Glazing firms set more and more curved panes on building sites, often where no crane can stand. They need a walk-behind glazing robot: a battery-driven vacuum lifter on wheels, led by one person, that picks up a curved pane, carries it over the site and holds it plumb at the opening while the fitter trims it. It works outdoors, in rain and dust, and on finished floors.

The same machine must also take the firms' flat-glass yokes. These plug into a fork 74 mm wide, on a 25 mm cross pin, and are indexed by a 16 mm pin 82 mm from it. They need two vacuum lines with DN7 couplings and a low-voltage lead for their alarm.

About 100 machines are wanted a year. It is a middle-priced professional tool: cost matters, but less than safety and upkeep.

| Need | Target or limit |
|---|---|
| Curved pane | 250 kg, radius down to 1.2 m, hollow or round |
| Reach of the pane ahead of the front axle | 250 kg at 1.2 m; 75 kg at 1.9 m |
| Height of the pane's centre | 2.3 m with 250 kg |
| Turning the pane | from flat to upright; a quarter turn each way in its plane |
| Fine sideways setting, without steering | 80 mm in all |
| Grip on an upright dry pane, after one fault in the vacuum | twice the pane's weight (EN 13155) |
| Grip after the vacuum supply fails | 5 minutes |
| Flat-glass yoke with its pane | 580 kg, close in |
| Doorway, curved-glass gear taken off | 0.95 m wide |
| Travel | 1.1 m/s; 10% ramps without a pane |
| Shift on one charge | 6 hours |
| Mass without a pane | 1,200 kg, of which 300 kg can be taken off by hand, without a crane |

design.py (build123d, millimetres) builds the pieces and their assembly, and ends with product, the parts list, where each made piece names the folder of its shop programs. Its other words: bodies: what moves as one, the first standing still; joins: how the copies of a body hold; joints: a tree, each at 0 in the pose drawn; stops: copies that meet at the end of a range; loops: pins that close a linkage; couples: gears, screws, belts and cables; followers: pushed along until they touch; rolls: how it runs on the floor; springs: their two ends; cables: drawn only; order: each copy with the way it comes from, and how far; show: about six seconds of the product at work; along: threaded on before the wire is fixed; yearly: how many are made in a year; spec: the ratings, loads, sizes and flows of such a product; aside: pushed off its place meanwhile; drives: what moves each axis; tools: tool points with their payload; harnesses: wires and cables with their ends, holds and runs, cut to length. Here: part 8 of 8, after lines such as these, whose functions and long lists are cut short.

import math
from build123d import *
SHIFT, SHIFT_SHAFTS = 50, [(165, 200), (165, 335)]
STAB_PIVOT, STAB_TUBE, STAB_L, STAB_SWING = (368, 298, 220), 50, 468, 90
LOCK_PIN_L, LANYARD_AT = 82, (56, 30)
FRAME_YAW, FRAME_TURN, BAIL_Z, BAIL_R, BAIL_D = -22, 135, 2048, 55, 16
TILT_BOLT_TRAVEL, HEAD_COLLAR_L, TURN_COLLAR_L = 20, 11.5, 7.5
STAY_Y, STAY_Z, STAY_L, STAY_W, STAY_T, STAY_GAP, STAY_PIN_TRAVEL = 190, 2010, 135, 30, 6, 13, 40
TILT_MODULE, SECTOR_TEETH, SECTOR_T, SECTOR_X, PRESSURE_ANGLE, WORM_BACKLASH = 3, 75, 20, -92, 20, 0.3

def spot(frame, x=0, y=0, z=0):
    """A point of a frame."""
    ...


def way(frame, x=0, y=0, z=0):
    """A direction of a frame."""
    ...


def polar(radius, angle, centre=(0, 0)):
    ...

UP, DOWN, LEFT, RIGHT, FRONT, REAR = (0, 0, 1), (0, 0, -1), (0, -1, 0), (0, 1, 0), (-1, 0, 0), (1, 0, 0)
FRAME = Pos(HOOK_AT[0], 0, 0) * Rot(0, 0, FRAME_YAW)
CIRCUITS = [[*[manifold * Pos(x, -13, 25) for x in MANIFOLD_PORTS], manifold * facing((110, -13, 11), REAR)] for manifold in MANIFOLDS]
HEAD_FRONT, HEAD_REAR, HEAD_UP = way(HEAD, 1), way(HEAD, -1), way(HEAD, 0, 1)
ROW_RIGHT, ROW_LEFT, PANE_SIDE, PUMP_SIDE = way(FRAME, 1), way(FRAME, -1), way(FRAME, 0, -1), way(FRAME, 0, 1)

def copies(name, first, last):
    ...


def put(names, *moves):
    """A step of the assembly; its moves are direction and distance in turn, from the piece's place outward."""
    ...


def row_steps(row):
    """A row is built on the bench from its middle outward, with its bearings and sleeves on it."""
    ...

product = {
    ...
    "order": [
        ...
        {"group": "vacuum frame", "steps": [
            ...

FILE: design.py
            put(["Bail stub-1", "Bail stub-2"], UP, 20),
            put(["Bail-1"], UP, 40),
            put(["Bail gusset-1", "Bail gusset-2"], PUMP_SIDE, 60),
            put(["Stay arm-1"], PUMP_SIDE, 60),
            put(["Worm lug-1"], PANE_SIDE, 20),
            put(["Worm lug packer-1"], PUMP_SIDE, 20),
            put(["Worm lug-2"], PUMP_SIDE, 20),
            put(["Hanger gusset-1", "Hanger gusset-2"], PANE_SIDE, 20),
            put(["Hanger strap-1"], PANE_SIDE, 20),
            put(["Pump plate-1"], PUMP_SIDE, 20),
            put(["Hanger guard-1"], UP, 10, PUMP_SIDE, 170),
            put(["Hanger guard-2"], UP, 10, PUMP_SIDE, 170),
            put(["Tube plug-1", "Tube plug-2"], PANE_SIDE, 30),
            put(["Frame pump-1"], PUMP_SIDE, 20),
            put(["Frame valve-1"], PUMP_SIDE, 20),
            put(copies("Button screw M5x10", 30, 33), PUMP_SIDE, 30),
            put(["Check valve-1", "Check valve-2"], UP, 10, LEFT, 220),
            put(["Vacuum switch-1"], UP, 10, LEFT, 130),
            put(["Vacuum switch-2"], UP, 10, PUMP_SIDE, 120),
            put(["Frame gauge-1"], UP, 10, RIGHT, 190),
            put(["Frame gauge-2"], UP, 10, PUMP_SIDE, 80),
            put(["Hose fitting-3"], ROW_RIGHT, 10, PANE_SIDE, 60),
            put(["Hose fitting-4"], ROW_LEFT, 10, PANE_SIDE, 60),
            put(["Vacuum box-1"], PUMP_SIDE, 20),
            put(copies("Button screw M6x10", 5, 8), PANE_SIDE, 30),
            put(copies("Cable gland", 15, 17), DOWN, 10, LEFT, 170),
            put(["Charging socket-1"], DOWN, 20, LEFT, 160),
            put(copies("Gland nut", 16, 18), UP, 10, RIGHT, 210),
            put(["Gland nut-19"], UP, 49, RIGHT, 170),
            put(["Frame main switch-1"], UP, 55, RIGHT, 190),
            put(["Switch boot-1"], DOWN, 40),
            put(["Frame alarm-1"], DOWN, 40, PUMP_SIDE, 120),
            put(["Frame alarm nut-1"], UP, 40, PUMP_SIDE, 120),
            put(["Frame battery-1"], PUMP_SIDE, 120),
            put(["Frame battery strap-1"], PUMP_SIDE, 80),
            put(["Frame battery stop-1"], PUMP_SIDE, 80),
            put(["Frame switch unit-1"], PUMP_SIDE, 20),
            put(["Meter fuse block-1"], PUMP_SIDE, 110),
            put(copies("Button screw M4x6", 1, 7), PUMP_SIDE, 20),
            {"group": "vacuum box lid", "steps": [
                put(["Vacuum box lid-1"]),
                put(["Battery meter-1"], PUMP_SIDE, 30),
            ]},
            put(["@vacuum box lid"], PUMP_SIDE, 20),
            put(copies("Button screw M5x30", 1, 4), PUMP_SIDE, 50),
            {"group": "stay", "steps": [
                put(["Stay tie-1"]),
                put(["Stay cheek-1"], ROW_LEFT, 20),
                put(["Stay cheek-2"], ROW_RIGHT, 20),
            ]},
            put(["@stay"], PUMP_SIDE, 40),
            put(["Shoulder screw 12x25-1"], ROW_LEFT, 50),
            put(["Lock nut M10-9"], ROW_RIGHT, 30),
            put(["Stay pin-1"], ROW_LEFT, STAY_PIN_TRAVEL),
            put(["Wrapped bush 16x8-7"], PANE_SIDE, 20),
            put(["Wrapped bush 16x8-8"], PUMP_SIDE, 20),
            put(["Tilt worm-1"], DOWN, 50),
            put(copies("Thrust washer", 3, 4), DOWN, 50),
            put(["Worm shaft-1"], PUMP_SIDE, 100),
            put(["Worm pin-1"], ROW_RIGHT, 40),
            put(["Tilt crank-1"], PUMP_SIDE, 40),
            put(["Worm pin-2"], ROW_RIGHT, 40),
            {"group": "tilting bracket", "steps": [
                put(["Swivel plate-1"]),
                put(["Frame hub-1"], PUMP_SIDE, 30),
                put(["Turn stop-1"], PANE_SIDE, 20),
                put(["Tilt quadrant-1"], ROW_LEFT, 30),
                put(["Tilt quadrant-2"], ROW_RIGHT, 30),
                put(["Hub plate-1"], PUMP_SIDE, 110),
                put(["Tilt sector-1"], UP, 60),
                put(["Tilt stop-1", "Tilt stop-2"], PANE_SIDE, 20),
                put(["Frame bearing outer ring-1", "Frame bearing inner ring-1"], PANE_SIDE, 40),
                put(["Frame spacer-1"], PUMP_SIDE, 70),
                put(["Frame bearing outer ring-2", "Frame bearing inner ring-2"], PUMP_SIDE, 40),
            ]},
            put(["@tilting bracket"], DOWN, 10, PANE_SIDE, 160),
            put(["Shoulder screw 16x35-1"], ROW_LEFT, 70),
            put(["Shoulder screw 16x35-2"], ROW_RIGHT, 70),
            put(["Jam nut M12-3"], ROW_RIGHT, 45, UP, 40, PUMP_SIDE, 150),
            put(["Jam nut M12-4"], ROW_LEFT, 15, UP, 40, PUMP_SIDE, 150),
            put(["Hex bolt M10x45-1"], ROW_LEFT, 60),
            put(["Hex bolt M10x45-2"], ROW_RIGHT, 60),
            put(["Tilt bolt body-1", "Tilt bolt pin-1"], ROW_LEFT, 60),
            put(["Turn lock collar-1"], PUMP_SIDE, 20),
            put(["Index plunger body-2", "Index plunger pin-2"], PUMP_SIDE, 40),
            {"group": "ladder", "steps": [
                put(["Rotation disc-1"]),
                put(["Frame spindle-1"], PUMP_SIDE, 40),
                put(["Turn stop-2"], PUMP_SIDE, 20),
                put(["Ladder rung-1"], UP, 100),
                put(["Ladder rung-2"], PANE_SIDE, 20),
                put(["Ladder upright-1"], ROW_RIGHT, 20),
                put(["Ladder upright-2"], ROW_LEFT, 20),
                put(["Ladder strut-1"], PUMP_SIDE, 40),
                put(["Hose guide-1", "Hose guide-2"], PUMP_SIDE, 20),
                put(copies("Hose bridge", 3, 6), PANE_SIDE, 20),
                put(["Handle post-1"], PANE_SIDE, 50),
                put(["Handle pad-1"], PANE_SIDE, 50),
                put(["Manifold foot-1"], UP, 20),
                put(["Manifold foot-2"], PUMP_SIDE, 50),
                put(["Manifold prop-1", "Manifold prop-2"], PANE_SIDE, 20),
                put(["Spindle cover-1"], PANE_SIDE, 60),
                put(copies("Button screw M5x10", 34, 37), PANE_SIDE, 30),
            ]},
            put(["@ladder"], PANE_SIDE, 100),
            put(["Frame washer-1"], PUMP_SIDE, 40),
            put(["Frame nut-1"], PUMP_SIDE, 30),
            put(["Rotary union shaft-1", "Rotary union housing-1"], PUMP_SIDE, 140),
            put(["Set screw M6x12-1"], ROW_RIGHT, 15, LEFT, 70),
            put(["Manifold-1"], PANE_SIDE, 40),
            put(["Manifold-2"], PUMP_SIDE, 60),
            put(["Cap screw M6x35-1", "Cap screw M6x35-2"], UP, 50),
            put(["Cap screw M6x35-3", "Cap screw M6x35-4"], DOWN, 50),
            *[put([f"Cup coupling-{k}", f"Coupling plug-{k}"], UP if k <= 6 else DOWN, 20) for k in range(1, 13)],
            put(["Hose fitting-5"], ROW_RIGHT, 10, UP, 70),
            put(["Port plug-1"], ROW_LEFT, 10, UP, 70),
            put(["Hose fitting-6"], ROW_LEFT, 10, FRONT, 550),
            put(["Port plug-2"], ROW_RIGHT, 10, LEFT, 90),
            put(["Vacuum filter-1"], DOWN, 52, PANE_SIDE, 80),
            put(["Vacuum filter-2"], UP, 52, PANE_SIDE, 80),
            {"group": "upper row", "steps": row_steps(0)},
            put(["@upper row"], UP, 100),
            {"group": "lower row", "steps": row_steps(1)},
            put(["@lower row"], DOWN, 280),
            put(["Hex bolt M10x25-1", "Hex bolt M10x25-3"], ROW_LEFT, 40),
            put(["Hex bolt M10x25-2", "Hex bolt M10x25-4"], ROW_RIGHT, 40),
            put(["Bow handle-1"], PANE_SIDE, 40),
            put(["Cap screw M6x25-1", "Cap screw M6x25-2"], ROW_LEFT, 76, LEFT, 60),
        ]},
        put(["Hook eye-1", "Hook-1", "Hook latch-1"], DOWN, 80),
        put(["Hook spacer-1", "Hook spacer-2"], HEAD_UP, 180),
        put(["Shoulder screw 16x90-1"], LEFT, 120),
        put(["Lock nut M12-4"], RIGHT, 30),
        # The bail presses the latch aside as it enters the hook
        {"put": ["@vacuum frame"], "path": [(0, 0, 13), way(FRAME, 0, *polar(30, 142)), way(FRAME, 0, -80, 0), (0, 0, -100)],
         "aside": {"Hook latch-1": way(FRAME, 0, 28, 12)}},
    ],
    "show": [
        {"move": {"roll": 400, "left lock pin": LOCK_PIN_L, "right lock pin": LOCK_PIN_L, "stay pin": STAY_PIN_TRAVEL}, "seconds": 1},
        {"move": {"left stabiliser": STAB_SWING, "right stabiliser": STAB_SWING, "steering": 30, "upper row roll": 10, "lower row roll": -10,
            "hook swivel": -90 - FRAME_YAW}, "seconds": 1},
        {"move": {"stay": 180, "steering": 0, "left lock pin": 0, "right lock pin": 0}, "seconds": 0.5},
        {"move": {"stay pin": 0}, "seconds": 0.2},
        {"move": {"lift": 18, "tilt": -18}, "seconds": 1.1},
        {"move": {"first telescope": 400, "second telescope": 400, "turn lock": 8}, "seconds": 1.2},
        {"move": {"frame rotation": 90, "side shift": SHIFT}, "seconds": 1.2},
        {"move": {"turn lock": 0, "tilt lock": TILT_BOLT_TRAVEL}, "seconds": 0.2},
        {"move": {"lift": -10, "tilt": 10, "tilt crank": 30 * SECTOR_TEETH}, "seconds": 1.2},
        {"move": {"tilt lock": 0}, "seconds": 0.2},
    ],
    # The 0.75 bar are below the air's pressure, and the air is drawn from the cups toward the pump
    # The crank works hardest as it brings a full pane upright.
    "spec": {"grams": 1005000, "volts": 24, "watts": 350, "run_hours": 6, "use": "outdoor",
             "work": [{"drive": "tilt crank", "by": "arm", "out": "frame tilt", "travel": 90, "newtons": 592000}],
             "flows": [{"of": "air", "bar": 0.75, "in": spot(circuit[6], z=-9), "out": spot(circuit[0], z=-9), "bore": 4} for circuit in CIRCUITS]},
}
